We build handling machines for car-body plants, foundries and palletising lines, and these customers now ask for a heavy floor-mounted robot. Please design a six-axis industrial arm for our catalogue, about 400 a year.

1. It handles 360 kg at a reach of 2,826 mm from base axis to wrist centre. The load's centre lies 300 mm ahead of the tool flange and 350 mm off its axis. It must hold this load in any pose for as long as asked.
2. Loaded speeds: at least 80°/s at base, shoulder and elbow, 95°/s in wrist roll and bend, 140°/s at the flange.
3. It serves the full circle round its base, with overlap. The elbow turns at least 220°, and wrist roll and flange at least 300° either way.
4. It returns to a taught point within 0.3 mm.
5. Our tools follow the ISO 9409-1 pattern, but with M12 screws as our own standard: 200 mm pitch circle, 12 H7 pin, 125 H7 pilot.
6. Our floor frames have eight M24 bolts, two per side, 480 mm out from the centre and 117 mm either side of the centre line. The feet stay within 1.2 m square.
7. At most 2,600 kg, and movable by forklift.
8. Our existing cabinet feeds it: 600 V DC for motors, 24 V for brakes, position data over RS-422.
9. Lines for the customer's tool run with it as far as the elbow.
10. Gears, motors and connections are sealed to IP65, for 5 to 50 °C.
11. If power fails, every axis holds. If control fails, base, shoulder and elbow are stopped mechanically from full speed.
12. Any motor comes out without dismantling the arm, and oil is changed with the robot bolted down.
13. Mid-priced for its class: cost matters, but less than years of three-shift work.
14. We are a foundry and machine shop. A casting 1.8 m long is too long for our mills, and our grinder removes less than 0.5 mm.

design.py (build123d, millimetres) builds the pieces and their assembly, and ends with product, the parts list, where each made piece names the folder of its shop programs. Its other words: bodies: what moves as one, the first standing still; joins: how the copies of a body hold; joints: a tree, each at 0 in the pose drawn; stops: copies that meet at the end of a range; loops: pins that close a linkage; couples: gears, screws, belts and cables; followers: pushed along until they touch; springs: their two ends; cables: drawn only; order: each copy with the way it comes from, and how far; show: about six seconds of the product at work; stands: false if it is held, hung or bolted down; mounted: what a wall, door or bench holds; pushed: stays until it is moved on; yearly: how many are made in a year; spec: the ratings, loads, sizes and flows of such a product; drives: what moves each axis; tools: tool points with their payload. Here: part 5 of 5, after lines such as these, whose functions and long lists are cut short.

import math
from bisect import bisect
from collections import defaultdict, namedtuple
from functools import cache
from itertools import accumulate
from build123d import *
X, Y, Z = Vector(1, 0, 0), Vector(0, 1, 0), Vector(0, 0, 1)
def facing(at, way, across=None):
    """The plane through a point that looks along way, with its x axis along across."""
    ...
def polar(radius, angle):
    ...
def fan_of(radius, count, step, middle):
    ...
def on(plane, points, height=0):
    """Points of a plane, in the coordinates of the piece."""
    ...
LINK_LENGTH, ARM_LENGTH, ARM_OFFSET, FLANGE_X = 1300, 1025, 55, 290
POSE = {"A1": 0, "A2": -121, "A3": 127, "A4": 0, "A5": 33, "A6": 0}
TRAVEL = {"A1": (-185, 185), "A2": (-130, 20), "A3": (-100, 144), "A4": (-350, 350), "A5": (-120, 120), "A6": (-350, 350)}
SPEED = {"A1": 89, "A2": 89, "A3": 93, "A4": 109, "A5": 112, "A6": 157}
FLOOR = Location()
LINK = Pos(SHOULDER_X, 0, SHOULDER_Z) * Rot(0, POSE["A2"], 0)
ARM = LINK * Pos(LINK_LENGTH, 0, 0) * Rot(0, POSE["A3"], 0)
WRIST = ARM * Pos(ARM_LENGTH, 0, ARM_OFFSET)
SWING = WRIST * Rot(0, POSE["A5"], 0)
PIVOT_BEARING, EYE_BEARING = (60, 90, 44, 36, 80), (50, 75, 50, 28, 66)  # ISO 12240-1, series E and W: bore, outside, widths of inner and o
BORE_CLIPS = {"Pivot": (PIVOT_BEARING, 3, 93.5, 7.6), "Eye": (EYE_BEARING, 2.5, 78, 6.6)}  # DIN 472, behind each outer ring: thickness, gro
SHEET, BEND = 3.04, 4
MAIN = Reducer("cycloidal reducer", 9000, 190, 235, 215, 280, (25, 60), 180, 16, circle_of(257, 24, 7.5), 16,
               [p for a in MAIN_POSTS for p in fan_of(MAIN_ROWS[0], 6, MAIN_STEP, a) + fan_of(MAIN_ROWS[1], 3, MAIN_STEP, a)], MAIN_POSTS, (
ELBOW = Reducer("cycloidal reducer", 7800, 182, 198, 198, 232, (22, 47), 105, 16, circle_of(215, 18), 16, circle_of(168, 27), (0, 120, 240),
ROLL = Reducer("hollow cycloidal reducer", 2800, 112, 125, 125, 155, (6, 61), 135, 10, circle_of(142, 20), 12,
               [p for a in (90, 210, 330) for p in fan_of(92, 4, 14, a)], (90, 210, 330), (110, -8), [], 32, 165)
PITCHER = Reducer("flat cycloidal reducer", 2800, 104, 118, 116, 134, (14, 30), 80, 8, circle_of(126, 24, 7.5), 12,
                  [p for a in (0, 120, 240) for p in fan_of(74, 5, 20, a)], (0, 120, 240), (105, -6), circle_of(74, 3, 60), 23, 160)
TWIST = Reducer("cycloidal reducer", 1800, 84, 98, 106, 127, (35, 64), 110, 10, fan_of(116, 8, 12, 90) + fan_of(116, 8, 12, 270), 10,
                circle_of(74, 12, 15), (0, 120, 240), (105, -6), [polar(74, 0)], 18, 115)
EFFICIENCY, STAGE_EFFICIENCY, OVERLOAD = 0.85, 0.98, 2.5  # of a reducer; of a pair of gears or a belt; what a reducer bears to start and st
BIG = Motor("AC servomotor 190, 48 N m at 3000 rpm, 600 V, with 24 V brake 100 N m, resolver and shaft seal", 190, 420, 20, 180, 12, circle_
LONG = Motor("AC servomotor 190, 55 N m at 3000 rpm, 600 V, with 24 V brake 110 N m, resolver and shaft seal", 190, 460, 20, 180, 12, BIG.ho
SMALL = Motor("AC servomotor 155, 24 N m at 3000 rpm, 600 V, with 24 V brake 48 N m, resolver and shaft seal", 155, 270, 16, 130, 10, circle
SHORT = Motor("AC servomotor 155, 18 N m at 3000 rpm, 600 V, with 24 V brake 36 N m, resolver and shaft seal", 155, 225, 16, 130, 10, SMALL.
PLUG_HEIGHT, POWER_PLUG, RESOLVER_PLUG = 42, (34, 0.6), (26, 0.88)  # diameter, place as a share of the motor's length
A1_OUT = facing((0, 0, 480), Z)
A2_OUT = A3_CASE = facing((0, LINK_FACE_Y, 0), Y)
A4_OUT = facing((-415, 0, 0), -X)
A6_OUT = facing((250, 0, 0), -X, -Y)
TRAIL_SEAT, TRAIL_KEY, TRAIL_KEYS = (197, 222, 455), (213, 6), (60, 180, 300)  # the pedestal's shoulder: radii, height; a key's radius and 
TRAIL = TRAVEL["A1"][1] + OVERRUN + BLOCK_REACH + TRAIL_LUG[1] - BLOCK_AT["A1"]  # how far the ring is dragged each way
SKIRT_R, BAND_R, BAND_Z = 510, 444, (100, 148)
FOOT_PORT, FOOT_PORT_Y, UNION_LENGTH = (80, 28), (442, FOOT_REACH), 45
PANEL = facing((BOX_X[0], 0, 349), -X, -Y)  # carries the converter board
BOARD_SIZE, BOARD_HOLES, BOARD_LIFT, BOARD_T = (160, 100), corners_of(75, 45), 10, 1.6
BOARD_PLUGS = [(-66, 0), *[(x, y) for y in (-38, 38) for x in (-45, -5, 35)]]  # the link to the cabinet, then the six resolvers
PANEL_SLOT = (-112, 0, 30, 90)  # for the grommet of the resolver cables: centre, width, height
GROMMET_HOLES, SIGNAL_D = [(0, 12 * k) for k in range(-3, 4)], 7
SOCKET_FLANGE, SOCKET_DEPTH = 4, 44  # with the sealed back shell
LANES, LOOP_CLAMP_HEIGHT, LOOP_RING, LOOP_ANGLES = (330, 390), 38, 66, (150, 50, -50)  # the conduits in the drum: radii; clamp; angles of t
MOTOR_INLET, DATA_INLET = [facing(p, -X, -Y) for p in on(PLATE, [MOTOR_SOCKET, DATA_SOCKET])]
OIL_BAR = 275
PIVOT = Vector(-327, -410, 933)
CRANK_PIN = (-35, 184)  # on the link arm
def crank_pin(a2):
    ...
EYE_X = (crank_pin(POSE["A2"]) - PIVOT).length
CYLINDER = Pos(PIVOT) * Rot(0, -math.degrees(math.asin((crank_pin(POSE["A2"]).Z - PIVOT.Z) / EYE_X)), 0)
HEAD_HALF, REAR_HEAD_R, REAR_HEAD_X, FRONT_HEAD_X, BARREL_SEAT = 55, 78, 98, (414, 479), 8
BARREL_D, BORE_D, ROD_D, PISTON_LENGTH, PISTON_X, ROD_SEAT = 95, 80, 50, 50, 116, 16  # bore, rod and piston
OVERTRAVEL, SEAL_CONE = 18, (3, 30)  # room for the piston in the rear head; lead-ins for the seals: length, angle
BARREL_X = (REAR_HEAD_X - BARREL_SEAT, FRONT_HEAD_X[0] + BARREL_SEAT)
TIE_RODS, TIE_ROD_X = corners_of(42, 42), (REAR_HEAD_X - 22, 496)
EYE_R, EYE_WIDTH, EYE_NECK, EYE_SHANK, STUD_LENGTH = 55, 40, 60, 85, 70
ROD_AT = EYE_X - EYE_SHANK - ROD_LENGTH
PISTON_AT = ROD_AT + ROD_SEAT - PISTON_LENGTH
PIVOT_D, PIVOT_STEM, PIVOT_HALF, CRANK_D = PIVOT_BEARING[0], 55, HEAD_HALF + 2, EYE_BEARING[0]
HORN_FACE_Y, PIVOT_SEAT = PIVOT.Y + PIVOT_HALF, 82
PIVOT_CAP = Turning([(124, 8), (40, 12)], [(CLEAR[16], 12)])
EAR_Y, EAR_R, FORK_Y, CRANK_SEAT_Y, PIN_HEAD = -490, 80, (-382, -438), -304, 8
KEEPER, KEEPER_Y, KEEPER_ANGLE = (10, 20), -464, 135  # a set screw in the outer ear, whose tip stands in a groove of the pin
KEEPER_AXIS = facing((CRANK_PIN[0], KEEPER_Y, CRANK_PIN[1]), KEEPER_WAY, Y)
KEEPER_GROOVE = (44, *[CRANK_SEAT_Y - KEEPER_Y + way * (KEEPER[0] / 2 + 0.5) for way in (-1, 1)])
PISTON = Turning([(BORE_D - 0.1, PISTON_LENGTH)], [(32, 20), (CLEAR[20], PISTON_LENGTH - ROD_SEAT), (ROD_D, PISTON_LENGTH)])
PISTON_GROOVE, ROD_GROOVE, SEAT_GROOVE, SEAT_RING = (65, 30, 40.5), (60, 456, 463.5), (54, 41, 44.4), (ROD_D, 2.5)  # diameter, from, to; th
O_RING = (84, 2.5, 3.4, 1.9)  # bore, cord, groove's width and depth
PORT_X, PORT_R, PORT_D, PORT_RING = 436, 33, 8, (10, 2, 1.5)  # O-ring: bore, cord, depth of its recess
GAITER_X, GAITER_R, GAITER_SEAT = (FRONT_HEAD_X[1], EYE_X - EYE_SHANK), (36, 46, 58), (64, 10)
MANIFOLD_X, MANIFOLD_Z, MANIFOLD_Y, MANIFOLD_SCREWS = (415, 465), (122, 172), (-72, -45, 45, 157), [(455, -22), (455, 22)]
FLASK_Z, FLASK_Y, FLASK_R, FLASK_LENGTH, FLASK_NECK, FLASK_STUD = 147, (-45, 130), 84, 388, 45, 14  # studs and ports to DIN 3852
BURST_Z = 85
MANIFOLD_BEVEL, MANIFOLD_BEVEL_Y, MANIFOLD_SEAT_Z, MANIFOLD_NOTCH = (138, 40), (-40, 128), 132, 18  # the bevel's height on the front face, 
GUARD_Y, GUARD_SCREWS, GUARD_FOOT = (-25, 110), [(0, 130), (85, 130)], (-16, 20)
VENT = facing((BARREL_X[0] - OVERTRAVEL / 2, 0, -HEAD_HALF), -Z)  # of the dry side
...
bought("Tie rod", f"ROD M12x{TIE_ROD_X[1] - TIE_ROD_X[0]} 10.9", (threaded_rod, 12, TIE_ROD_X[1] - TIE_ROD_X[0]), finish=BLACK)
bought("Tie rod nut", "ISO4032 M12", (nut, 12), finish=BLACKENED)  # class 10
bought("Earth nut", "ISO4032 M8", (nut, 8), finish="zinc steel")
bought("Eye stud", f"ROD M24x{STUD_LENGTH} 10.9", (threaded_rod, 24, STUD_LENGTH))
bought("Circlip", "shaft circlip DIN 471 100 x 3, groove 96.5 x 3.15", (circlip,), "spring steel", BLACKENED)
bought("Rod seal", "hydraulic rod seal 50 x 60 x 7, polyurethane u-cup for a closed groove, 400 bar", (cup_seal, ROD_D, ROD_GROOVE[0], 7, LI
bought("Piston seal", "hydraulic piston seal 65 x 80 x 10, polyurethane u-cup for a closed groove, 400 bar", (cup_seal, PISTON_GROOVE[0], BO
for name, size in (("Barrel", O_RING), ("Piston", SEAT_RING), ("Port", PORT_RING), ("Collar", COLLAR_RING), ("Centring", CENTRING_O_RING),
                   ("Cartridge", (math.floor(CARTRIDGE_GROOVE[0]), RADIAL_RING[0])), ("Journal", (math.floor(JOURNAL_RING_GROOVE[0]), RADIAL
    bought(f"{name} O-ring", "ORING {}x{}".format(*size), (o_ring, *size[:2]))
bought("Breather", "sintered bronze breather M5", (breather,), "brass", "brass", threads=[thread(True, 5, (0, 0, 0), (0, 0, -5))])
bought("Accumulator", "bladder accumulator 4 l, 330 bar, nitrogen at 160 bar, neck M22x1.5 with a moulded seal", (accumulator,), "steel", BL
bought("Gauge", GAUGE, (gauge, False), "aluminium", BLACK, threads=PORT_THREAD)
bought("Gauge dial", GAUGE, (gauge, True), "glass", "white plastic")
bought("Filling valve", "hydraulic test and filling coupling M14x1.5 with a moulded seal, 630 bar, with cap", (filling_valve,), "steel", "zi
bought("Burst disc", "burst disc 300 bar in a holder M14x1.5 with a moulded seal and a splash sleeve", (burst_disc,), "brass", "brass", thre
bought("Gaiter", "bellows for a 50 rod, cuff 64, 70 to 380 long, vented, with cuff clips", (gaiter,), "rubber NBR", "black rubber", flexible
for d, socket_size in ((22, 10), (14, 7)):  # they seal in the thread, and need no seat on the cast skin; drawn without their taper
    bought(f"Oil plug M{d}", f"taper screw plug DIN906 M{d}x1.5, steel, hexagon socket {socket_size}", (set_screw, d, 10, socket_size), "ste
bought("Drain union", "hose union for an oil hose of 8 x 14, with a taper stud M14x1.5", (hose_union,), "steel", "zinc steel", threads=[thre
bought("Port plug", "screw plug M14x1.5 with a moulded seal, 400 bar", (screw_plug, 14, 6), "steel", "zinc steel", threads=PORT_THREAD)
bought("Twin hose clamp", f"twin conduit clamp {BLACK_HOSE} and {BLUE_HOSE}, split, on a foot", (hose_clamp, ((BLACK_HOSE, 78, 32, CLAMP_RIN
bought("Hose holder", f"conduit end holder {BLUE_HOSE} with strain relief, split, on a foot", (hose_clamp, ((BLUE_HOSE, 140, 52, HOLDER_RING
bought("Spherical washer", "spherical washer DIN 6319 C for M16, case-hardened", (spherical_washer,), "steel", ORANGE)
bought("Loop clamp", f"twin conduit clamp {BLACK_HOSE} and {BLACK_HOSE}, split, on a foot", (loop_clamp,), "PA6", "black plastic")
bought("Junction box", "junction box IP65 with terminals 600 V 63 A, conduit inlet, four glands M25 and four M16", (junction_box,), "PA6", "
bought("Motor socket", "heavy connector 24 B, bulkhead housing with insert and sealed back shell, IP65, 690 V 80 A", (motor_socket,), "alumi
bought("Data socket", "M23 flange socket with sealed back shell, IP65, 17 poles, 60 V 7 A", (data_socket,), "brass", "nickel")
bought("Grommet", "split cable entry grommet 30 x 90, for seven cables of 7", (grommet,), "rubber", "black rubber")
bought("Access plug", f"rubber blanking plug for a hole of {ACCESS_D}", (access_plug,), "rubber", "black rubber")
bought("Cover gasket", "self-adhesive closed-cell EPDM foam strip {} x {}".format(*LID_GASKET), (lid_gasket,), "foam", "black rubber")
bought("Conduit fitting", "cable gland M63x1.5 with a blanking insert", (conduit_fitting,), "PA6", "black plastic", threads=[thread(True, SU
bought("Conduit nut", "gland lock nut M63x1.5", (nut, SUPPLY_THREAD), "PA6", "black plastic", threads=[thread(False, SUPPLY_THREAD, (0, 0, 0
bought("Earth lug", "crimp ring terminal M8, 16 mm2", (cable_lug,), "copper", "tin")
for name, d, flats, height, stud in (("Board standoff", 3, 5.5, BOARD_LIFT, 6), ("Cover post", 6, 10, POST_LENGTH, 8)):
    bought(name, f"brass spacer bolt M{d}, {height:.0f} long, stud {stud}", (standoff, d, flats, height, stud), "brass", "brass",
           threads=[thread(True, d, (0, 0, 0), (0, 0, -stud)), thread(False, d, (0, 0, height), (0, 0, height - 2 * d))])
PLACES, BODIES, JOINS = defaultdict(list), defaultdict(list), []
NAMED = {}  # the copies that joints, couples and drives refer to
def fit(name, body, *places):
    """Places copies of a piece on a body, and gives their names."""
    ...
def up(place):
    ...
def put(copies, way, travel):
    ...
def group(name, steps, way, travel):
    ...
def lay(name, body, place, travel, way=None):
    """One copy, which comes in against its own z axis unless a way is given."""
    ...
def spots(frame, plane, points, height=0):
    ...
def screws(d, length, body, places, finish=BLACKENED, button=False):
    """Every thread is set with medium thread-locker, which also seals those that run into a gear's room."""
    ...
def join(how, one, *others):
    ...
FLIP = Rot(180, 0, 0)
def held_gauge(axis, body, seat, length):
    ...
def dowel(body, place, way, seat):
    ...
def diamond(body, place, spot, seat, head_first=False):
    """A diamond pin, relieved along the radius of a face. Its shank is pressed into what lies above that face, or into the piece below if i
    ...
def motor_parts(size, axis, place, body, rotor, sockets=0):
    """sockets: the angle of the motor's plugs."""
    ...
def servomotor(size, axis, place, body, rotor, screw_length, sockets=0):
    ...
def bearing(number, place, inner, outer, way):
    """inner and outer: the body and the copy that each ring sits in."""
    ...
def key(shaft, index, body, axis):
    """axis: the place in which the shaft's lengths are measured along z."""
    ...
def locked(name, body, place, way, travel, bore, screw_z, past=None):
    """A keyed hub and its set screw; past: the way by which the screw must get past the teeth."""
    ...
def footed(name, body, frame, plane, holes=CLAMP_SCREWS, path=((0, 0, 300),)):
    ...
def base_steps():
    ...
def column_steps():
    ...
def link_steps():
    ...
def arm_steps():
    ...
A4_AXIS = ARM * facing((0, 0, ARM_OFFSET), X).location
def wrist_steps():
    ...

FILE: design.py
def gear_case_steps():
    """Belts and motors of the wrist axes, behind the elbow. Each motor comes out alone, with its pulley."""
    back, along, rear = -up(A4_AXIS), lambda x: A4_AXIS * Pos(0, 0, x), ARM * ARM_REAR.location
    motor_belt = lambda axis, x: lay("Motor belt", "arm", along(x + REAR_FACE / 2) * Rot(0, 0, 180 * (WRIST_MOTORS[axis][1] > 0)), 90, back)
    a4_pulley, a4_screw = locked("A4 pulley", "A4 shaft", along(A4_BELT_X), back, 110, A4_PULLEY.bore, A4_PULLEY.set_screw_z, back)
    a5_pulley, a5_screw = locked("A5 pulley", "A5 shaft", along(A5_BELT_X), back, 80, A5_PULLEY.bore, A5_PULLEY.set_screw_z)
    # The two pulleys and their bearing are pressed together on the bench, where an anvil reaches the inner ring through the A4 pulley's bore. They then slide onto their tubes as one.
    pulleys = [{"put": a4_pulley["put"]}, bearing("61910", along(A4_BELT_X), ("A5 shaft", "A5 pulley-1"), ("A4 shaft", "A4 pulley-1"), back), motor_belt("A4", A4_BELT_X), a5_pulley]
    steps = [put(fit("Blanking screw", "arm", *[ARM * hole.location for hole in BULKHEAD_HOLES]), back, 12),
             bearing("6012", along(A4_BEARING_X), ("A4 shaft", "A4 tube-1"), ("arm", "Arm-1"), back) | {"travel": 130}, key(A4_TUBE, 0, "A4 shaft", A4_AXIS),
             key(A5_TUBE, 0, "A5 shaft", A4_AXIS), *group("pulleys", pulleys, back, a4_pulley["travel"]), a4_screw, a5_screw, motor_belt("A5", A5_BELT_X),
             key(A6_SHAFT, 0, "A6 rotor", A4_AXIS), *locked("Coupling", "A6 rotor", along(COUPLING[1]), back, 30, A6_SHAFT.d, A6_SHAFT.keys[0][0] - COUPLING[1]),
             dowel("arm", rear * Pos(MOTOR_PLATE_PINS[0]), back, "Arm-1"), diamond("arm", rear * FLIP, (MOTOR_PLATE_PINS[1][0], -MOTOR_PLATE_PINS[1][1]), "Arm-1")]
    heads = [place * Rot(0, 0, 30) * FLIP for u, v in SLIDING for place in spots(rear * Pos(u, v), Plane.XY, SMALL.holes, HEAD_CHANNEL[2])]
    steps += [*group("motor plate", [{"put": fit("Motor plate", "arm", rear)}, put(fit("Slide screw", "arm", *heads), -back, 45)], back, 90), screws(8, 35, "arm", spots(ARM, ARM_REAR, MOTOR_PLATE_SCREWS, MOTOR_PLATE_T))]
    for axis, teeth in (("A4", A4_BELT_X), ("A5", A5_BELT_X)):
        seat = rear * Pos(*WRIST_MOTORS[axis], MOTOR_PLATE_T)
        motor = [{"put": motor_parts("Wrist", axis, seat, "arm", f"{axis} rotor")},
                 *locked("Motor pulley", f"{axis} rotor", A4_AXIS * Pos(0, -WRIST_MOTORS[axis][1], teeth - MOTOR_PULLEY.teeth_from), -back, 80, MOTOR_PULLEY.bore, MOTOR_PULLEY.set_screw_z)]
        steps += [*group(f"{axis} motor", motor, back, 90), put(fit("Slide nut", "arm", *spots(seat, Plane.XY, SMALL.holes, SMALL.flange)), back, 14)]
    return steps + [lay("Motor spacer", "arm", rear * Pos(0, 0, MOTOR_PLATE_T), 290), *servomotor("Flange", "A6", rear * Pos(0, 0, MOTOR_PLATE_T + SPACER_T), "arm", "A6 rotor", 100),
                    *held_gauge("A4", "arm", WRIST * A4_GAUGE.location, 20)]


def spherical(name, place, inner, outer, seat):
    rings = [*fit(f"{name} bearing inner ring", inner, place), *fit(f"{name} bearing outer ring", outer, place)]
    join("press", rings[1], seat)
    join("snap", f"{name} circlip-1", seat)
    return [put(rings, -Y, 85), lay(f"{name} circlip", outer, place * Pos(0, 0, BORE_CLIPS[name][0][3] / 2), 50)]


def counterbalance_steps():
    ahead, along = Plane(CYLINDER).x_dir, lambda x, y=0, z=0: CYLINDER * facing((x, y, z), X).location
    outward = lambda y, x=0, z=0: CYLINDER * facing((x, y, z), -Y).location
    piston = [{"put": fit("Piston", "piston", along(PISTON_AT))}, lay("Piston O-ring", "piston", along(PISTON_AT + sum(SEAT_GROOVE[1:]) / 2), 12), lay("Piston rod", "piston", along(ROD_AT), ROD_SEAT + 2),
              screws(20, 40, "piston", [along(PISTON_AT + PISTON.inside[0][1]) * FLIP]), lay("Piston seal", "piston", along(PISTON_AT + PISTON_GROOVE[1]), 30)]
    head = [{"put": fit("Front head", "cylinder", CYLINDER)}, lay("Rod seal", "cylinder", along(ROD_GROOVE[2]) * FLIP, 35, ahead), lay("Barrel O-ring", "cylinder", along(BARREL_X[1] + O_RING[3] / 2), 15, -ahead)]
    eye = [{"put": fit("Rod eye", "piston", CYLINDER * Pos(EYE_X, 0, 0))}, *spherical("Eye", outward(0, EYE_X), "link arm", "piston", "Rod eye-1")]
    steps = [{"put": fit("Rear head", "cylinder", CYLINDER)}, *spherical("Pivot", outward(0), "column", "cylinder", "Rear head-1"), lay("Pivot sleeve", "column", outward(PIVOT_HALF), 40, Y),
             lay("Breather", "cylinder", CYLINDER * VENT.location, 10),
             put(fit("Tie rod", "cylinder", *[along(TIE_ROD_X[1], y, z) for y, z in TIE_RODS]), ahead, 25), lay("Barrel", "cylinder", along(BARREL_X[0]), 420), *group("piston", piston, ahead, 380),
             *group("front head", head, ahead, 230), put(fit("Tie rod nut", "cylinder", *[along(FRONT_HEAD_X[1], y, z) for y, z in TIE_RODS]), ahead, 18), lay("Gaiter", "piston", along(GAITER_X[0]), 170),
             lay("Eye stud", "piston", along(EYE_X - EYE_SHANK + STUD_LENGTH / 2), STUD_LENGTH / 2 + 2), *group("rod eye", eye, ahead, STUD_LENGTH / 2 + 2),
             lay("Port O-ring", "cylinder", CYLINDER * Pos(PORT_X, 0, HEAD_HALF + PORT_RING[2] / 2), 10), lay("Manifold", "cylinder", CYLINDER, 10), screws(10, 90, "cylinder", spots(CYLINDER, Plane.XY, MANIFOLD_SCREWS, MANIFOLD_SEAT_Z)),
             lay("Port plug", "cylinder", outward(MANIFOLD_Y[3], PORT_X, FLASK_Z) * FLIP, 14)]
    join("press", "Gaiter-1", "Piston rod-1")  # its cuffs are stretched on and clipped, one to the rod and one to the front head
    join("press", "Pivot pin-1", "Column-1")
    join("press", "Crank pin-1", "Link arm-1")
    pivot = facing((PIVOT.X, HORN_FACE_Y + PIVOT_SEAT, PIVOT.Z), -Y).location
    caps = [(pivot * Pos(0, 0, PIVOT_SEAT + 2 * PIVOT_HALF), 35), (facing((PIVOT.X, HORN_BACK_Y, PIVOT.Z), Y).location, 100)]
    return [{"group": "cylinder", "steps": steps}, {"put": ["@cylinder"], "path": [list(-145 * ahead), [0, -300, 0]]}, lay("Pivot pin", "column", pivot, 220), lay("Pivot sleeve", "column", outward(-PIVOT_BEARING[2] / 2), 40),
            *[step for cap, length in caps for step in (lay("Pivot cap", "column", cap, 10), screws(16, length, "column", [cap * Pos(0, 0, PIVOT_CAP.outside[-1][1])]))],
            lay("Crank pin", "link arm", LINK * facing((CRANK_PIN[0], CRANK_SEAT_Y, CRANK_PIN[1]), -Y).location, 200),
            lay("Keeper screw", "link arm", LINK * KEEPER_AXIS.offset(KEEPER_GROOVE[0] / 2 + KEEPER[1]).location, 60),
            put(fit("Accumulator", "cylinder", *[along(MANIFOLD_X[0], y, FLASK_Z) * FLIP for y in FLASK_Y]), -ahead, FLASK_STUD + 2),
            put(fit("Gauge", "cylinder", outward(-HEAD_HALF, PORT_X)) + fit("Gauge dial", "cylinder", outward(-HEAD_HALF, PORT_X)), -Y, 14),
            lay("Filling valve", "cylinder", outward(MANIFOLD_Y[0], PORT_X, FLASK_Z), 14), lay("Burst disc", "cylinder", outward(MANIFOLD_Y[1], PORT_X, BURST_Z), 14), lay("Guard", "cylinder", CYLINDER, 60),
            screws(8, 16, "cylinder", [CYLINDER * Pos(*GUARD_FOOT, REAR_HEAD_R + SHEET)], "zinc steel", True), screws(8, 16, "cylinder", [along(MANIFOLD_X[1] + SHEET, y, z) for y, z in GUARD_SCREWS], "zinc steel", True)]


ORDER = [*base_steps(), *column_steps(), *link_steps(), *arm_steps(), *group("wrist", wrist_steps(), up(A4_AXIS), 760), *gear_case_steps(), *counterbalance_steps(),
         *footed("Twin hose clamp", "link arm", LINK, LOWER_CLAMP, path=((0, 0, 3), (-20, -30, 0), (0, 0, 300))), *footed("Twin hose clamp", "link arm", LINK, UPPER_CLAMP), *footed("Hose holder", "arm", ARM, HOLDER),
         *footed("Junction box", "arm", ARM, JUNCTION, JUNCTION_SCREWS)]


def copies(name):
    build, *sizes = SHAPES[name]
    piece = build(*sizes)
    if PIECES[name].get("material") in DENSITY:
        PIECES[name]["grams"] = round(piece.volume * DENSITY[PIECES[name]["material"]] / 1000, 1)
    return [place * piece for place in PLACES[name]]


if __name__ == "__main__":
    assembly = Compound(children=[
        *copies("Base"),  # Base
        *copies("Column"),  # Column
        *copies("Link arm"),  # Link arm
        *copies("Arm"),  # Arm
        *copies("Wrist adapter"),  # Wrist adapter
        *copies("Wrist body"),  # Wrist body
        *copies("Belt cover"),  # Belt cover
        *copies("Swing housing"),  # Swing housing
        *copies("Drum"),  # Drum
        *copies("Connection box"),  # Connection box
        *copies("Connector plate"),  # Connector plate
        *copies("Converter cover"),  # Converter cover
        *copies("Guard"),  # Guard
        *copies("Converter board"),  # Converter board
        *copies("Stop segment"),  # Stop segment
        *copies("Gauge strap"),  # Gauge strap
        *copies("Motor plate"),  # Motor plate
        *copies("Motor spacer"),  # Motor spacer
        *copies("Rear head"),  # Rear head
        *copies("Front head"),  # Front head
        *copies("Manifold"),  # Manifold
        *copies("Rod eye"),  # Rod eye
        *copies("Barrel"),  # Barrel
        *copies("Piston"),  # Piston
        *copies("Piston rod"),  # Piston rod
        *copies("Pivot pin"),  # Pivot pin
        *copies("Pivot cap"),  # Pivot cap
        *copies("Crank pin"),  # Crank pin
        *copies("Cartridge"),  # Cartridge
        *copies("Journal"),  # Journal
        *copies("Bearing holder"),  # Bearing holder
        *copies("Centring ring"),  # Centring ring
        *copies("Tool flange"),  # Tool flange
        *copies("A4 tube"),  # A4 tube
        *copies("A5 tube"),  # A5 tube
        *copies("A6 shaft"),  # A6 shaft
        *copies("Stub shaft"),  # Stub shaft
        *copies("Pinion shaft"),  # Pinion shaft
        *copies("A4 pulley"),  # A4 pulley
        *copies("A5 pulley"),  # A5 pulley
        *copies("Stop block"),  # Stop block
        *copies("Trailing ring"),  # Trailing ring
        *copies("Pinion holder"),  # Pinion holder
        *copies("Pivot sleeve"),  # Pivot sleeve
        *copies("A4 gauge holder"),  # A4 gauge holder
        *copies("A6 gauge holder"),  # A6 gauge holder
        *copies("Lock spacer"),  # Lock spacer
        *copies("Main reducer case"),  # Main reducer case
        *copies("Main reducer carrier"),  # Main reducer carrier
        *copies("Main reducer seal"),  # Main reducer seal
        *copies("Main reducer O-ring"),  # Main reducer O-ring
        *copies("Main reducer bearing"),  # Main reducer bearing
        *copies("Main reducer disc"),  # Main reducer disc
        *copies("Main reducer crank"),  # Main reducer crank
        *copies("Main reducer input"),  # Main reducer input
        *copies("A3 reducer case"),  # A3 reducer case
        *copies("A3 reducer carrier"),  # A3 reducer carrier
        *copies("A3 reducer seal"),  # A3 reducer seal
        *copies("A3 reducer O-ring"),  # A3 reducer O-ring
        *copies("A3 reducer bearing"),  # A3 reducer bearing
        *copies("A3 reducer disc"),  # A3 reducer disc
        *copies("A3 reducer crank"),  # A3 reducer crank
        *copies("A3 reducer input"),  # A3 reducer input
        *copies("A4 reducer case"),  # A4 reducer case
        *copies("A4 reducer carrier"),  # A4 reducer carrier
        *copies("A4 reducer seal"),  # A4 reducer seal
        *copies("A4 reducer O-ring"),  # A4 reducer O-ring
        *copies("A4 reducer bearing"),  # A4 reducer bearing
        *copies("A4 reducer disc"),  # A4 reducer disc
        *copies("A4 reducer crank"),  # A4 reducer crank
        *copies("A4 reducer input"),  # A4 reducer input
        *copies("A5 reducer case"),  # A5 reducer case
        *copies("A5 reducer carrier"),  # A5 reducer carrier
        *copies("A5 reducer seal"),  # A5 reducer seal
        *copies("A5 reducer O-ring"),  # A5 reducer O-ring
        *copies("A5 reducer bearing"),  # A5 reducer bearing
        *copies("A5 reducer disc"),  # A5 reducer disc
        *copies("A5 reducer crank"),  # A5 reducer crank
        *copies("A5 reducer input"),  # A5 reducer input
        *copies("A6 reducer case"),  # A6 reducer case
        *copies("A6 reducer carrier"),  # A6 reducer carrier
        *copies("A6 reducer seal"),  # A6 reducer seal
        *copies("A6 reducer O-ring"),  # A6 reducer O-ring
        *copies("A6 reducer bearing"),  # A6 reducer bearing
        *copies("A6 reducer disc"),  # A6 reducer disc
        *copies("A6 reducer crank"),  # A6 reducer crank
        *copies("A6 reducer input"),  # A6 reducer input
        *copies("Main motor housing"),  # Main motor housing
        *copies("Main motor rotor"),  # Main motor rotor
        *copies("Main motor O-ring"),  # Main motor O-ring
        *copies("Main motor stator"),  # Main motor stator
        *copies("Main motor bearing"),  # Main motor bearing
        *copies("Main motor brake"),  # Main motor brake
        *copies("Main motor resolver"),  # Main motor resolver
        *copies("Main motor power plug"),  # Main motor power plug
        *copies("Main motor resolver plug"),  # Main motor resolver plug
        *copies("Shoulder motor housing"),  # Shoulder motor housing
        *copies("Shoulder motor rotor"),  # Shoulder motor rotor
        *copies("Shoulder motor O-ring"),  # Shoulder motor O-ring
        *copies("Shoulder motor stator"),  # Shoulder motor stator
        *copies("Shoulder motor bearing"),  # Shoulder motor bearing
        *copies("Shoulder motor brake"),  # Shoulder motor brake
        *copies("Shoulder motor resolver"),  # Shoulder motor resolver
        *copies("Shoulder motor power plug"),  # Shoulder motor power plug
        *copies("Shoulder motor resolver plug"),  # Shoulder motor resolver plug
        *copies("Wrist motor housing"),  # Wrist motor housing
        *copies("Wrist motor rotor"),  # Wrist motor rotor
        *copies("Wrist motor stator"),  # Wrist motor stator
        *copies("Wrist motor bearing"),  # Wrist motor bearing
        *copies("Wrist motor brake"),  # Wrist motor brake
        *copies("Wrist motor resolver"),  # Wrist motor resolver
        *copies("Wrist motor power plug"),  # Wrist motor power plug
        *copies("Wrist motor resolver plug"),  # Wrist motor resolver plug
        *copies("Flange motor housing"),  # Flange motor housing
        *copies("Flange motor rotor"),  # Flange motor rotor
        *copies("Flange motor O-ring"),  # Flange motor O-ring
        *copies("Flange motor stator"),  # Flange motor stator
        *copies("Flange motor bearing"),  # Flange motor bearing
        *copies("Flange motor brake"),  # Flange motor brake
        *copies("Flange motor resolver"),  # Flange motor resolver
        *copies("Flange motor power plug"),  # Flange motor power plug
        *copies("Flange motor resolver plug"),  # Flange motor resolver plug
        *copies("Bearing 6204 inner ring"),  # Bearing 6204 inner ring
        *copies("Bearing 6204 outer ring"),  # Bearing 6204 outer ring
        *copies("Bearing 6205 inner ring"),  # Bearing 6205 inner ring
        *copies("Bearing 6205 outer ring"),  # Bearing 6205 outer ring
        *copies("Bearing 6904 inner ring"),  # Bearing 6904 inner ring
        *copies("Bearing 6904 outer ring"),  # Bearing 6904 outer ring
        *copies("Bearing 61910 inner ring"),  # Bearing 61910 inner ring
        *copies("Bearing 61910 outer ring"),  # Bearing 61910 outer ring
        *copies("Bearing 6012 inner ring"),  # Bearing 6012 inner ring

        *copies("Bearing 6012 outer ring"),  # Bearing 6012 outer ring
        *copies("Bearing 61920 inner ring"),  # Bearing 61920 inner ring
        *copies("Bearing 61920 outer ring"),  # Bearing 61920 outer ring
        *copies("Pivot circlip"),  # Pivot circlip
        *copies("Pivot bearing inner ring"),  # Pivot bearing inner ring
        *copies("Pivot bearing outer ring"),  # Pivot bearing outer ring
        *copies("Eye circlip"),  # Eye circlip
        *copies("Eye bearing inner ring"),  # Eye bearing inner ring
        *copies("Eye bearing outer ring"),  # Eye bearing outer ring
        *copies("A5 mitre pinion"),  # A5 mitre pinion
        *copies("A5 mitre gear"),  # A5 mitre gear
        *copies("A6 mitre pinion"),  # A6 mitre pinion
        *copies("A6 mitre gear"),  # A6 mitre gear
        *copies("Slim buffer plate"),  # Slim buffer plate
        *copies("Slim buffer"),  # Slim buffer
        *copies("Main buffer plate"),  # Main buffer plate
        *copies("Main buffer"),  # Main buffer
        *copies("Wrist buffer plate"),  # Wrist buffer plate
        *copies("Wrist buffer"),  # Wrist buffer
        *copies("Pulley"),  # Pulley
        *copies("Plain pulley"),  # Plain pulley
        *copies("Idler eccentric"),  # Idler eccentric
        *copies("Idler roller"),  # Idler roller
        *copies("Belt"),  # Belt
        *copies("Motor belt"),  # Motor belt
        *copies("Motor pulley"),  # Motor pulley
        *copies("Slide screw"),  # Slide screw
        *copies("Slide nut"),  # Slide nut
        *copies("Washer M12"),  # Washer M12
        *copies("Serrated washer"),  # Serrated washer
        *copies("Sealing washer"),  # Sealing washer
        *copies("Crash buffer"),  # Crash buffer
        *copies("Gauge cartridge"),  # Gauge cartridge
        *copies("Coupling"),  # Coupling
        *copies("Set screw"),  # Set screw
        *copies("Keeper screw"),  # Keeper screw
        *copies("Blanking screw"),  # Blanking screw
        *copies("Clinch nut M5"),  # Clinch nut M5
        *copies("Clinch nut M6"),  # Clinch nut M6
        *copies("A3 shaft seal"),  # A3 shaft seal
        *copies("A4 shaft seal"),  # A4 shaft seal
        *copies("A5 shaft seal"),  # A5 shaft seal
        *copies("A6 shaft seal"),  # A6 shaft seal
        *copies("Stub shaft seal"),  # Stub shaft seal
        *copies("Dowel"),  # Dowel
        *copies("Diamond pin"),  # Diamond pin
        *copies("Tie rod"),  # Tie rod
        *copies("Tie rod nut"),  # Tie rod nut
        *copies("Earth nut"),  # Earth nut
        *copies("Eye stud"),  # Eye stud
        *copies("Circlip"),  # Circlip
        *copies("Rod seal"),  # Rod seal
        *copies("Piston seal"),  # Piston seal
        *copies("Barrel O-ring"),  # Barrel O-ring
        *copies("Piston O-ring"),  # Piston O-ring
        *copies("Port O-ring"),  # Port O-ring
        *copies("Collar O-ring"),  # Collar O-ring
        *copies("Centring O-ring"),  # Centring O-ring
        *copies("Cartridge O-ring"),  # Cartridge O-ring
        *copies("Journal O-ring"),  # Journal O-ring
        *copies("Breather"),  # Breather
        *copies("Accumulator"),  # Accumulator
        *copies("Gauge"),  # Gauge
        *copies("Gauge dial"),  # Gauge dial
        *copies("Filling valve"),  # Filling valve
        *copies("Burst disc"),  # Burst disc
        *copies("Gaiter"),  # Gaiter
        *copies("Oil plug M22"),  # Oil plug M22
        *copies("Oil plug M14"),  # Oil plug M14
        *copies("Drain union"),  # Drain union
        *copies("Port plug"),  # Port plug
        *copies("Twin hose clamp"),  # Twin hose clamp
        *copies("Hose holder"),  # Hose holder
        *copies("Spherical washer"),  # Spherical washer
        *copies("Loop clamp"),  # Loop clamp
        *copies("Junction box"),  # Junction box
        *copies("Motor socket"),  # Motor socket
        *copies("Data socket"),  # Data socket
        *copies("Grommet"),  # Grommet
        *copies("Access plug"),  # Access plug
        *copies("Cover gasket"),  # Cover gasket
        *copies("Conduit fitting"),  # Conduit fitting
        *copies("Conduit nut"),  # Conduit nut
        *copies("Earth lug"),  # Earth lug
        *copies("Board standoff"),  # Board standoff
        *copies("Cover post"),  # Cover post
        *copies("Screw M8x20"),  # Screw M8x20
        *copies("Button screw M8x16"),  # Button screw M8x16
        *copies("Button screw M6x12"),  # Button screw M6x12
        *copies("Screw M5x10"),  # Screw M5x10
        *copies("Screw M3x8"),  # Screw M3x8
        *copies("Screw M3x6"),  # Screw M3x6
        *copies("Screw M16x60"),  # Screw M16x60
        *copies("Screw M16x100"),  # Screw M16x100
        *copies("Screw M16x70"),  # Screw M16x70
        *copies("Screw M12x40"),  # Screw M12x40
        *copies("Screw M20x60"),  # Screw M20x60
        *copies("Screw M16x120 painted"),  # Screw M16x120 painted
        *copies("Screw M16x240 painted"),  # Screw M16x240 painted
        *copies("Screw M10x30"),  # Screw M10x30
        *copies("Screw M16x55 painted"),  # Screw M16x55 painted
        *copies("Screw M16x110 painted"),  # Screw M16x110 painted
        *copies("Screw M12x50"),  # Screw M12x50
        *copies("Screw M6x16"),  # Screw M6x16
        *copies("Key 6x20"),  # Key 6x20
        *copies("Screw M8x30"),  # Screw M8x30
        *copies("Screw M10x50 painted"),  # Screw M10x50 painted
        *copies("Screw M10x45"),  # Screw M10x45
        *copies("Screw M6x55"),  # Screw M6x55
        *copies("Key 8x25"),  # Key 8x25
        *copies("Screw M8x25"),  # Screw M8x25
        *copies("Screw M10x50"),  # Screw M10x50
        *copies("Screw M8x30 painted"),  # Screw M8x30 painted
        *copies("Screw M10x75 painted"),  # Screw M10x75 painted
        *copies("Key 10x22"),  # Key 10x22
        *copies("Screw M12x130"),  # Screw M12x130
        *copies("Key 10x32"),  # Key 10x32
        *copies("Screw M8x35"),  # Screw M8x35
        *copies("Screw M10x100"),  # Screw M10x100
        *copies("Screw M6x20"),  # Screw M6x20
        *copies("Screw M20x40"),  # Screw M20x40
        *copies("Screw M10x90"),  # Screw M10x90
        *copies("Screw M16x35"),  # Screw M16x35
    ])

# ---------------------------------------------------------------- Cables
FRAMES = {"base": FLOOR, "column": FLOOR, "link arm": LINK, "arm": ARM}


def run(body, *points):
    """Points of a cable in the frame of their body; a pair is a point and the cable's direction there."""
    frame = FRAMES[body]
    pairs = [p if isinstance(p, tuple) and len(p) == 2 else (p, None) for p in points]
    return [(body, (frame * Pos(p)).position, way and (frame * Pos(way)).position - frame.position) for p, way in pairs]


def cable(d, finish, points):
    spots_ = [p for _, p, _ in points]
    ways = [way or (spots_[min(k + 1, len(points) - 1)] - p).normalized() + (p - spots_[max(k - 1, 0)]).normalized() if 0 < k < len(points) - 1 else way or (spots_[1] - p if k == 0 else p - spots_[-2])
            for k, (_, p, way) in enumerate(points)]
    return {"d": d, "finish": finish, "through": [[body, [round(v, 1) for v in p], [round(v, 3) for v in way.normalized()]] for (body, p, _), way in zip(points, ways)]}


def loop(lane, *rise):
    """A conduit's rolling loop in the drum, which follows A1 on a bend of three diameters' radius; rise: (radius, angle, z) of its way up through the table."""
    at, along = lambda angle, z: (*polar(lane, angle), z), lambda angle, way: Vector(polar(way, angle + 90))
    (first, last_, bend), low, high = LOOP_ANGLES, BAND_Z[1] + LOOP_CLAMP_HEIGHT, TABLE_UNDER - LOOP_CLAMP_HEIGHT
    r = (high - low) / 2
    turn = [(at(angle := bend - math.degrees(u / lane), low + r + v), along(angle, v / r) + Z * (u / r)) for u, v in fan_of(r, 5, 45, 0)]
    return [*run("base", *[(at(a, low), along(a, -1)) for a in (first + 8, *range(first, bend, -40))], *turn[:3]),
            *run("column", *turn[3:], *[(at(a, high), along(a, 1)) for a in (bend + 35, last_ - 30, last_)], *[(*polar(radius, a), z) for radius, a, z in rise])]


def through_clamp(body, plane, height):
    return run(body, *[(p, plane.x_dir) for p in on(plane, [(-20, 0), (20, 0)], height)])


def plug(body, name):
    """A cable's last point, on a motor's plug."""
    return [(body, (NAMED[name] * Pos(0, 0, PLUG_HEIGHT)).position, -up(NAMED[name]))]


def to_plug(body, name, reach=70):
    return [(body, (NAMED[name] * Pos(0, 0, PLUG_HEIGHT + reach)).position, None), *plug(body, name)]


BLUE = [*through_clamp("column", TABLE_PAD, HOLDER_RING), *run("column", (-535, -45, 665), (-560, -215, 630), (-440, -365, 610)), *through_clamp("column", COLUMN_CLAMP, CLAMP_RINGS[1]),
        *run("column", (23, -484, 622), (195, -512, 620), (372, -562, 722)),
        *run("link arm", (-35, -590, 98), (75, -562, 80)), *through_clamp("link arm", LOWER_CLAMP, CLAMP_RINGS[1]), *run("link arm", (720, -505, 50)), *through_clamp("link arm", UPPER_CLAMP, CLAMP_RINGS[1]),
        *run("link arm", (1410, -442, 30)), *run("arm", (-75, -395, 205), (105, -240, 296)), *through_clamp("arm", HOLDER, HOLDER_RING)]
TO_LINK = [*loop(LANES[0], (334, 78, 514), (362, 104, 520), (390, 124, 585), (388, 140, 700), (385, 162, 775)), *run("column", (-420, -50, 755), (-400, -225, 675), (-300, -345, 655)),
           *through_clamp("column", COLUMN_CLAMP, CLAMP_RINGS[0]), *run("column", (34, -408, 655), (195, -436, 660), (345, -484, 750)), *run("link arm", (-45, -531, 97), (75, -503, 94)),
           *through_clamp("link arm", LOWER_CLAMP, CLAMP_RINGS[0])]
BLACK_RUN = [*run("base", (on(MOTOR_INLET, [(0, 0)], -SOCKET_DEPTH)[0], X)), *TO_LINK, *run("link arm", (720, -410, 50)), *through_clamp("link arm", UPPER_CLAMP, CLAMP_RINGS[0]),
             *run("link arm", (1325, -378, 42), (1372, -388, -45), (1348, -404, -154), (WEAR_RING.origin, WEAR_RING.z_dir)), *run("arm", (285, -295, 185), (240, -175, 245), (JUNCTION.from_local_coords(JUNCTION_INLET.offset(14).origin), Y))]
TO_COLUMN = loop(LANES[1], (390, 70, 532), (390, 91, 615), (390, 101, 735))

# The cabinet, with the mains switch, the fuses and the stop button, is left out. Its rails come in at the two sockets of the base:
#   600 V DC link, switched by six drives, 64 A peak on A1 to A3 and 40 A on A4 to A6: motor socket, one orange cable a motor (4 x 6 or 4 x 2.5 mm2, with the brake pair)
#   24 V brake supply, 2 A a brake, dropped by the cabinet's stop circuit together with the drives, and after 10 s of standstill: the same cables
#   24 V, 0.5 A, and the RS-422 link: data socket to the converter board, fused with 1 A, which feeds and reads resolvers and thermistors, one black cable a motor
#   earth: the motors' fourth cores serve column and arm; green leads of 16 mm2 join the connector plate to the cabinet, the base and the link arm; serrated washers join box and drum to the plate
# Those of A1 and A2 share the other as far as the column, with room for the lines of the user's tool, which go on in the blue conduit; its end is tied to the table, with ties that aren't drawn
POWER, SIGNAL, GREEN = "orange rubber", "black rubber", "#4f8a6a rubber"


def from_lug(body, number, way=1):
    """A lead's point in the barrel of an earth lug; way is -1 where it ends there."""
    lug = PLACES["Earth lug"][number - 1]
    return [(body, (lug * Pos(0, -32, 5)).position, Plane(lug).y_dir * -way)]


CABLES = [cable(BLUE_HOSE, "#23246e plastic", BLUE), cable(BLACK_HOSE, "black plastic", BLACK_RUN), cable(BLACK_HOSE, "black plastic", TO_COLUMN),
          cable(10, GREEN, from_lug("base", 3) + run("base", (-535, -150, 70), ((-590, -90, 5), Vector(-0.7, 0.7, 0)), (-690, 10, 5))),
          cable(8, GREEN, from_lug("base", 4) + run("base", ((-478, -162, 240), X), ((-445, -176, 205), -Z)) + from_lug("base", 1, -1)),
          cable(8, GREEN, from_lug("base", 2) + run("base", (-412, 60, 165)) + TO_LINK + run("link arm", (310, -432, 40), (318, -400, -10)) + from_lug("link arm", 5, -1)),
          cable(WEAR_RING_SIZE[0], "black plastic", run("link arm", *[WEAR_RING.offset(way * WEAR_RING_SIZE[1] / 2).origin for way in (-1, 1)]))]


def from_board(k):
    """From the k-th connector of the converter board, through the grommet beside it."""
    (x, y), slot = BOARD_PLUGS[k], (PANEL_SLOT[0], GROMMET_HOLES[k][1])
    return run("base", (on(PANEL, [(x, y)], BOARD_LIFT + BOARD_T + 7)[0], -X), on(PANEL, [((x + slot[0]) / 2, (y + slot[1]) / 2)], 62)[0], (on(PANEL, [slot], 8)[0], X), (on(PANEL, [slot], -25)[0], X))


CABLES.append(cable(SIGNAL_D, SIGNAL, from_board(0) + run("base", (-490, 72, 315), (-435, 35, 280), (-425, 16, 235), (on(DATA_INLET, [(0, 0)], -SOCKET_DEPTH)[0], -X))))
for k, axis in enumerate(("A1", "A2")):
    for j, (kind, d, finish) in enumerate((("power", 16, POWER), ("resolver", SIGNAL_D, SIGNAL))):
        start = from_board(1 + k) + run("base", (-490, 70, 322 + 10 * k), (-430, 62, 270)) if j else run("base", (on(MOTOR_INLET, [(16 * k - 8, 44)], -SOCKET_DEPTH)[0], X))
        over = [(-85 + 30 * j, 370, 900), (-20, 310, 1100 + 70 * j)] if k == 0 else [(-70, 385 + 20 * j, 870), (60, 420 + 60 * j, 1000)]
        CABLES.append(cable(d, finish, start + TO_COLUMN + run("column", *over) + to_plug("column", f"{axis} {kind} plug")))
for k, axis in enumerate(("A3", "A5", "A6", "A4")):
    CABLES.append(cable(SIGNAL_D, SIGNAL, from_board(3 + k) + run("base", (-490, 70, 345 + 8 * k), (-440, 40, 290), (-420, 45, 215)) + BLACK_RUN[1:]))
    power, signal = [JUNCTION.location * glands[k].location for glands in (POWER_GLANDS, SIGNAL_GLANDS)]
    (x, y, z), lane = power.position, 175 + 20 * k
    over = [(x - 55, lane + 30, z), (-120, lane + 15, 262)] if k else [(x - 30, 330, z - 10)]
    CABLES.append(cable(14 if k else 16, POWER, run("arm", (power.position, Y), *over) + to_plug("arm", f"{axis} power plug", 55 + 12 * k)))
    (x, y, z) = signal.position
    over = [(x - 75, y + 75, z + 6), (-140, lane, 296)] if k else [(x - 50, 170, z), (60, 400, 250)]
    CABLES.append(cable(SIGNAL_D, SIGNAL, run("arm", (signal.position, -X), *over) + to_plug("arm", f"{axis} resolver plug", 55 + 12 * k)))
UNION_ENDS = [Plane(place).offset(UNION_LENGTH) for place in PLACES["Drain union"]]
CABLES.append(cable(14, "black rubber", run("base", (UNION_ENDS[0].origin, -Z), (25, 110, 130), (UNION_ENDS[1].origin, Y))))  # the oil hose that drains A1

# ---------------------------------------------------------------- Motion


def hinge(name, on_body, moves, frame, way, at=(0, 0, 0)):
    joint = {"name": name, "type": "hinge", "on": on_body, "moves": moves, "at": list((frame * Pos(at)).position), "axis": list((frame * Pos(way)).position - frame.position)}
    return joint | ({"range": [end - POSE[name] for end in TRAVEL[name]]} if name in TRAVEL else {})


def couple(follows, drive, ratio, between, **more):
    return {"follows": follows, "drive": drive, "ratio": ratio, "between": between, **more}


def belted(follows, drive, between, name):
    return {"follows": follows, "drive": drive, "between": between, "belt": name}


def drive(axis, motor, gear, stages=0):
    """What the motor gives through its stages and the reducer, as far as the reducer bears it."""
    gain = gear.ratio * EFFICIENCY * STAGE_EFFICIENCY ** stages
    return {"joint": axis, "by": NAMED[axis + " motor"], "rated": round(min(motor.rated * gain, gear.rated)), "peak": round(min(motor.peak * gain, OVERLOAD * gear.rated)), "speed": SPEED[axis], "brake": True}


CROSS = (CROSS_X, 0, 0)
PAYLOAD, LOAD_CENTRE = 360, (FLANGE_X + 300, 0, 350)  # off the axis in the plane that loads A5 most

product = {
    "name": "KR 360-2 six-axis robot",
    "yearly": 400,
    "pieces": PIECES,
    "bodies": BODIES,
    "joins": JOINS,
    "joints": [
        hinge("A1", "base", "column", FLOOR, Z, A1_OUT.origin), hinge("A2", "column", "link arm", LINK, Y, A2_OUT.origin), hinge("A3", "link arm", "arm", ARM, Y, A3_CASE.origin),
        hinge("A4", "arm", "wrist", WRIST, X, A4_OUT.origin), hinge("A5", "wrist", "swing", WRIST, Y), hinge("A6", "swing", "flange", SWING, X, A6_OUT.origin),
        hinge("A1 rotor", "column", "A1 rotor", FLOOR, Z, A1_MOTOR.origin), hinge("A2 rotor", "column", "A2 rotor", FLOOR, Y, A2_MOTOR.origin), hinge("A3 rotor", "arm", "A3 rotor", ARM, Y, A3_MOTOR.origin),
        *[hinge(f"{axis} rotor", "wrist" if axis == "A6" else "arm", f"{axis} rotor", ARM, X, on(ARM_REAR, [spot], MOTOR_PLATE_T)[0]) for axis, spot in WRIST_MOTORS.items()],
        hinge("A4 shaft", "arm", "A4 shaft", A4_AXIS, Z), hinge("A5 shaft", "wrist", "A5 shaft", A4_AXIS, Z),
        hinge("A5 cross shaft", "wrist", "A5 cross shaft", WRIST, Y, CROSS), hinge("A5 output pulley", "wrist", "A5 output pulley", WRIST, Y),
        hinge("A6 cross shaft", "wrist", "A6 cross shaft", WRIST, Y, CROSS), hinge("A6 output pulley", "swing", "A6 output pulley", WRIST, Y), hinge("A6 input", "swing", "A6 input", SWING, X),
        hinge("trailing stop", "base", "trailing ring", FLOOR, Z, (0, 0, TRAIL_SEAT[2])) | {"range": [-TRAIL, TRAIL]},
        hinge("cylinder", "column", "cylinder", CYLINDER, Y),
        {"name": "stroke", "type": "slide", "on": "cylinder", "moves": "piston", "at": list(PIVOT), "axis": list(Plane(CYLINDER).x_dir), "range": [BARREL_X[0] - OVERTRAVEL - PISTON_AT, BARREL_X[1] - PISTON_LENGTH - PISTON_AT]}],
    "stops": [{"joint": "trailing stop", "at": way * TRAIL, "between": ["Trailing ring-1", "Base-1"]} for way in (1, -1)],  # the buffers of A1, A2, A3 and A5 lie just past the controller's ranges
    "followers": [{"joint": "trailing stop", "between": ["Trailing ring-1", *NAMED["A1 buffers"]], "pushed": True}],
    "loops": [{"between": ["piston", "link arm"], "at": list(crank_pin(POSE["A2"])), "axis": [0, 1, 0]}],
    "couples": [
        couple("A1 rotor", "A1", -MAIN.ratio, NAMED["A1 stage"], unit=True), couple("A2 rotor", "A2", MAIN.ratio, NAMED["A2 stage"], unit=True), couple("A3 rotor", "A3", -ELBOW.ratio, NAMED["A3 stage"], unit=True),
        couple("A4 shaft", "A4", ROLL.ratio, NAMED["A4 stage"], unit=True), belted("A4 rotor", "A4 shaft", ["Motor pulley-1", "A4 pulley-1"], "Motor belt-1"),
        couple("A5 output pulley", "A5", -PITCHER.ratio, ["A5 reducer input-1", "A5 reducer case-1"], unit=True),
        belted("A5 cross shaft", "A5 output pulley", [NAMED["A5 cross shaft"], NAMED["A5 output pulley"]], "Belt-1"),
        couple("A5 shaft", "A5 cross shaft", 1, ["A5 mitre pinion-1", "A5 mitre gear-1"]), belted("A5 rotor", "A5 shaft", ["Motor pulley-2", "A5 pulley-1"], "Motor belt-2"),
        couple("A6 input", "A6", TWIST.ratio, NAMED["A6 stage"], unit=True), couple("A6 output pulley", "A6 input", 1, ["A6 mitre gear-1", "A6 mitre pinion-1"]),
        belted("A6 cross shaft", "A6 output pulley", [NAMED["A6 cross shaft"], NAMED["A6 output pulley"]], "Belt-2"),
        couple("A6 rotor", "A6 cross shaft", -1, ["A6 mitre pinion-2", "A6 mitre gear-2"])],
    "springs": [{"copy": "Gaiter-1", "from": ["cylinder", list(on(Plane(CYLINDER), [(GAITER_X[0], 0)])[0])], "to": ["piston", list(on(Plane(CYLINDER), [(GAITER_X[1], 0)])[0])]}],
    "drives": [drive("A1", BIG, MAIN), drive("A2", LONG, MAIN), drive("A3", BIG, ELBOW), drive("A4", SMALL, ROLL, 1), drive("A5", SMALL, PITCHER, 3) | {"with": "A4"},
               drive("A6", SHORT, TWIST, 3) | {"with": "A4"}],
    "tools": [{"on": "Tool flange-1", "at": list((SWING * Pos(FLANGE_X, 0, 0)).position), "payload_kg": PAYLOAD}],
    "cables": CABLES,
    "order": ORDER,
    "show": [{"move": {"A1": -35, "A2": 65, "A3": -45, "A5": 30}, "seconds": 1.6}, {"move": {"A2": 85, "A3": -55, "A5": 20, "A6": 180}, "seconds": 1}, {"move": {"A1": 55, "A2": 35, "A3": -60, "A4": 90, "A5": -95}, "seconds": 1.8},
             {"move": {"A1": 0, "A2": 0, "A3": 0, "A4": 0, "A5": 0, "A6": 0}, "seconds": 1.6}],
    "spec": {"grams": 2350000, "volts": 600, "ip": 65,
             "loads": [{"on": "Tool flange-1", "newtons": round(9.81 * PAYLOAD), "way": [0, 0, -1], "at": list((SWING * Pos(LOAD_CENTRE)).position)}, {"in": "Barrel-1", "bar": OIL_BAR}],
             "flows": [{"of": "oil", "bar": OIL_BAR, "in": list((CYLINDER * Pos(BARREL_X[1] - 6, 0, PORT_R)).position), "out": list((CYLINDER * Pos(MANIFOLD_X[0] - 20, FLASK_Y[0], FLASK_Z)).position), "bore": 6}]},
    "stands": False,
    "mounted": ["Base-1"],
}
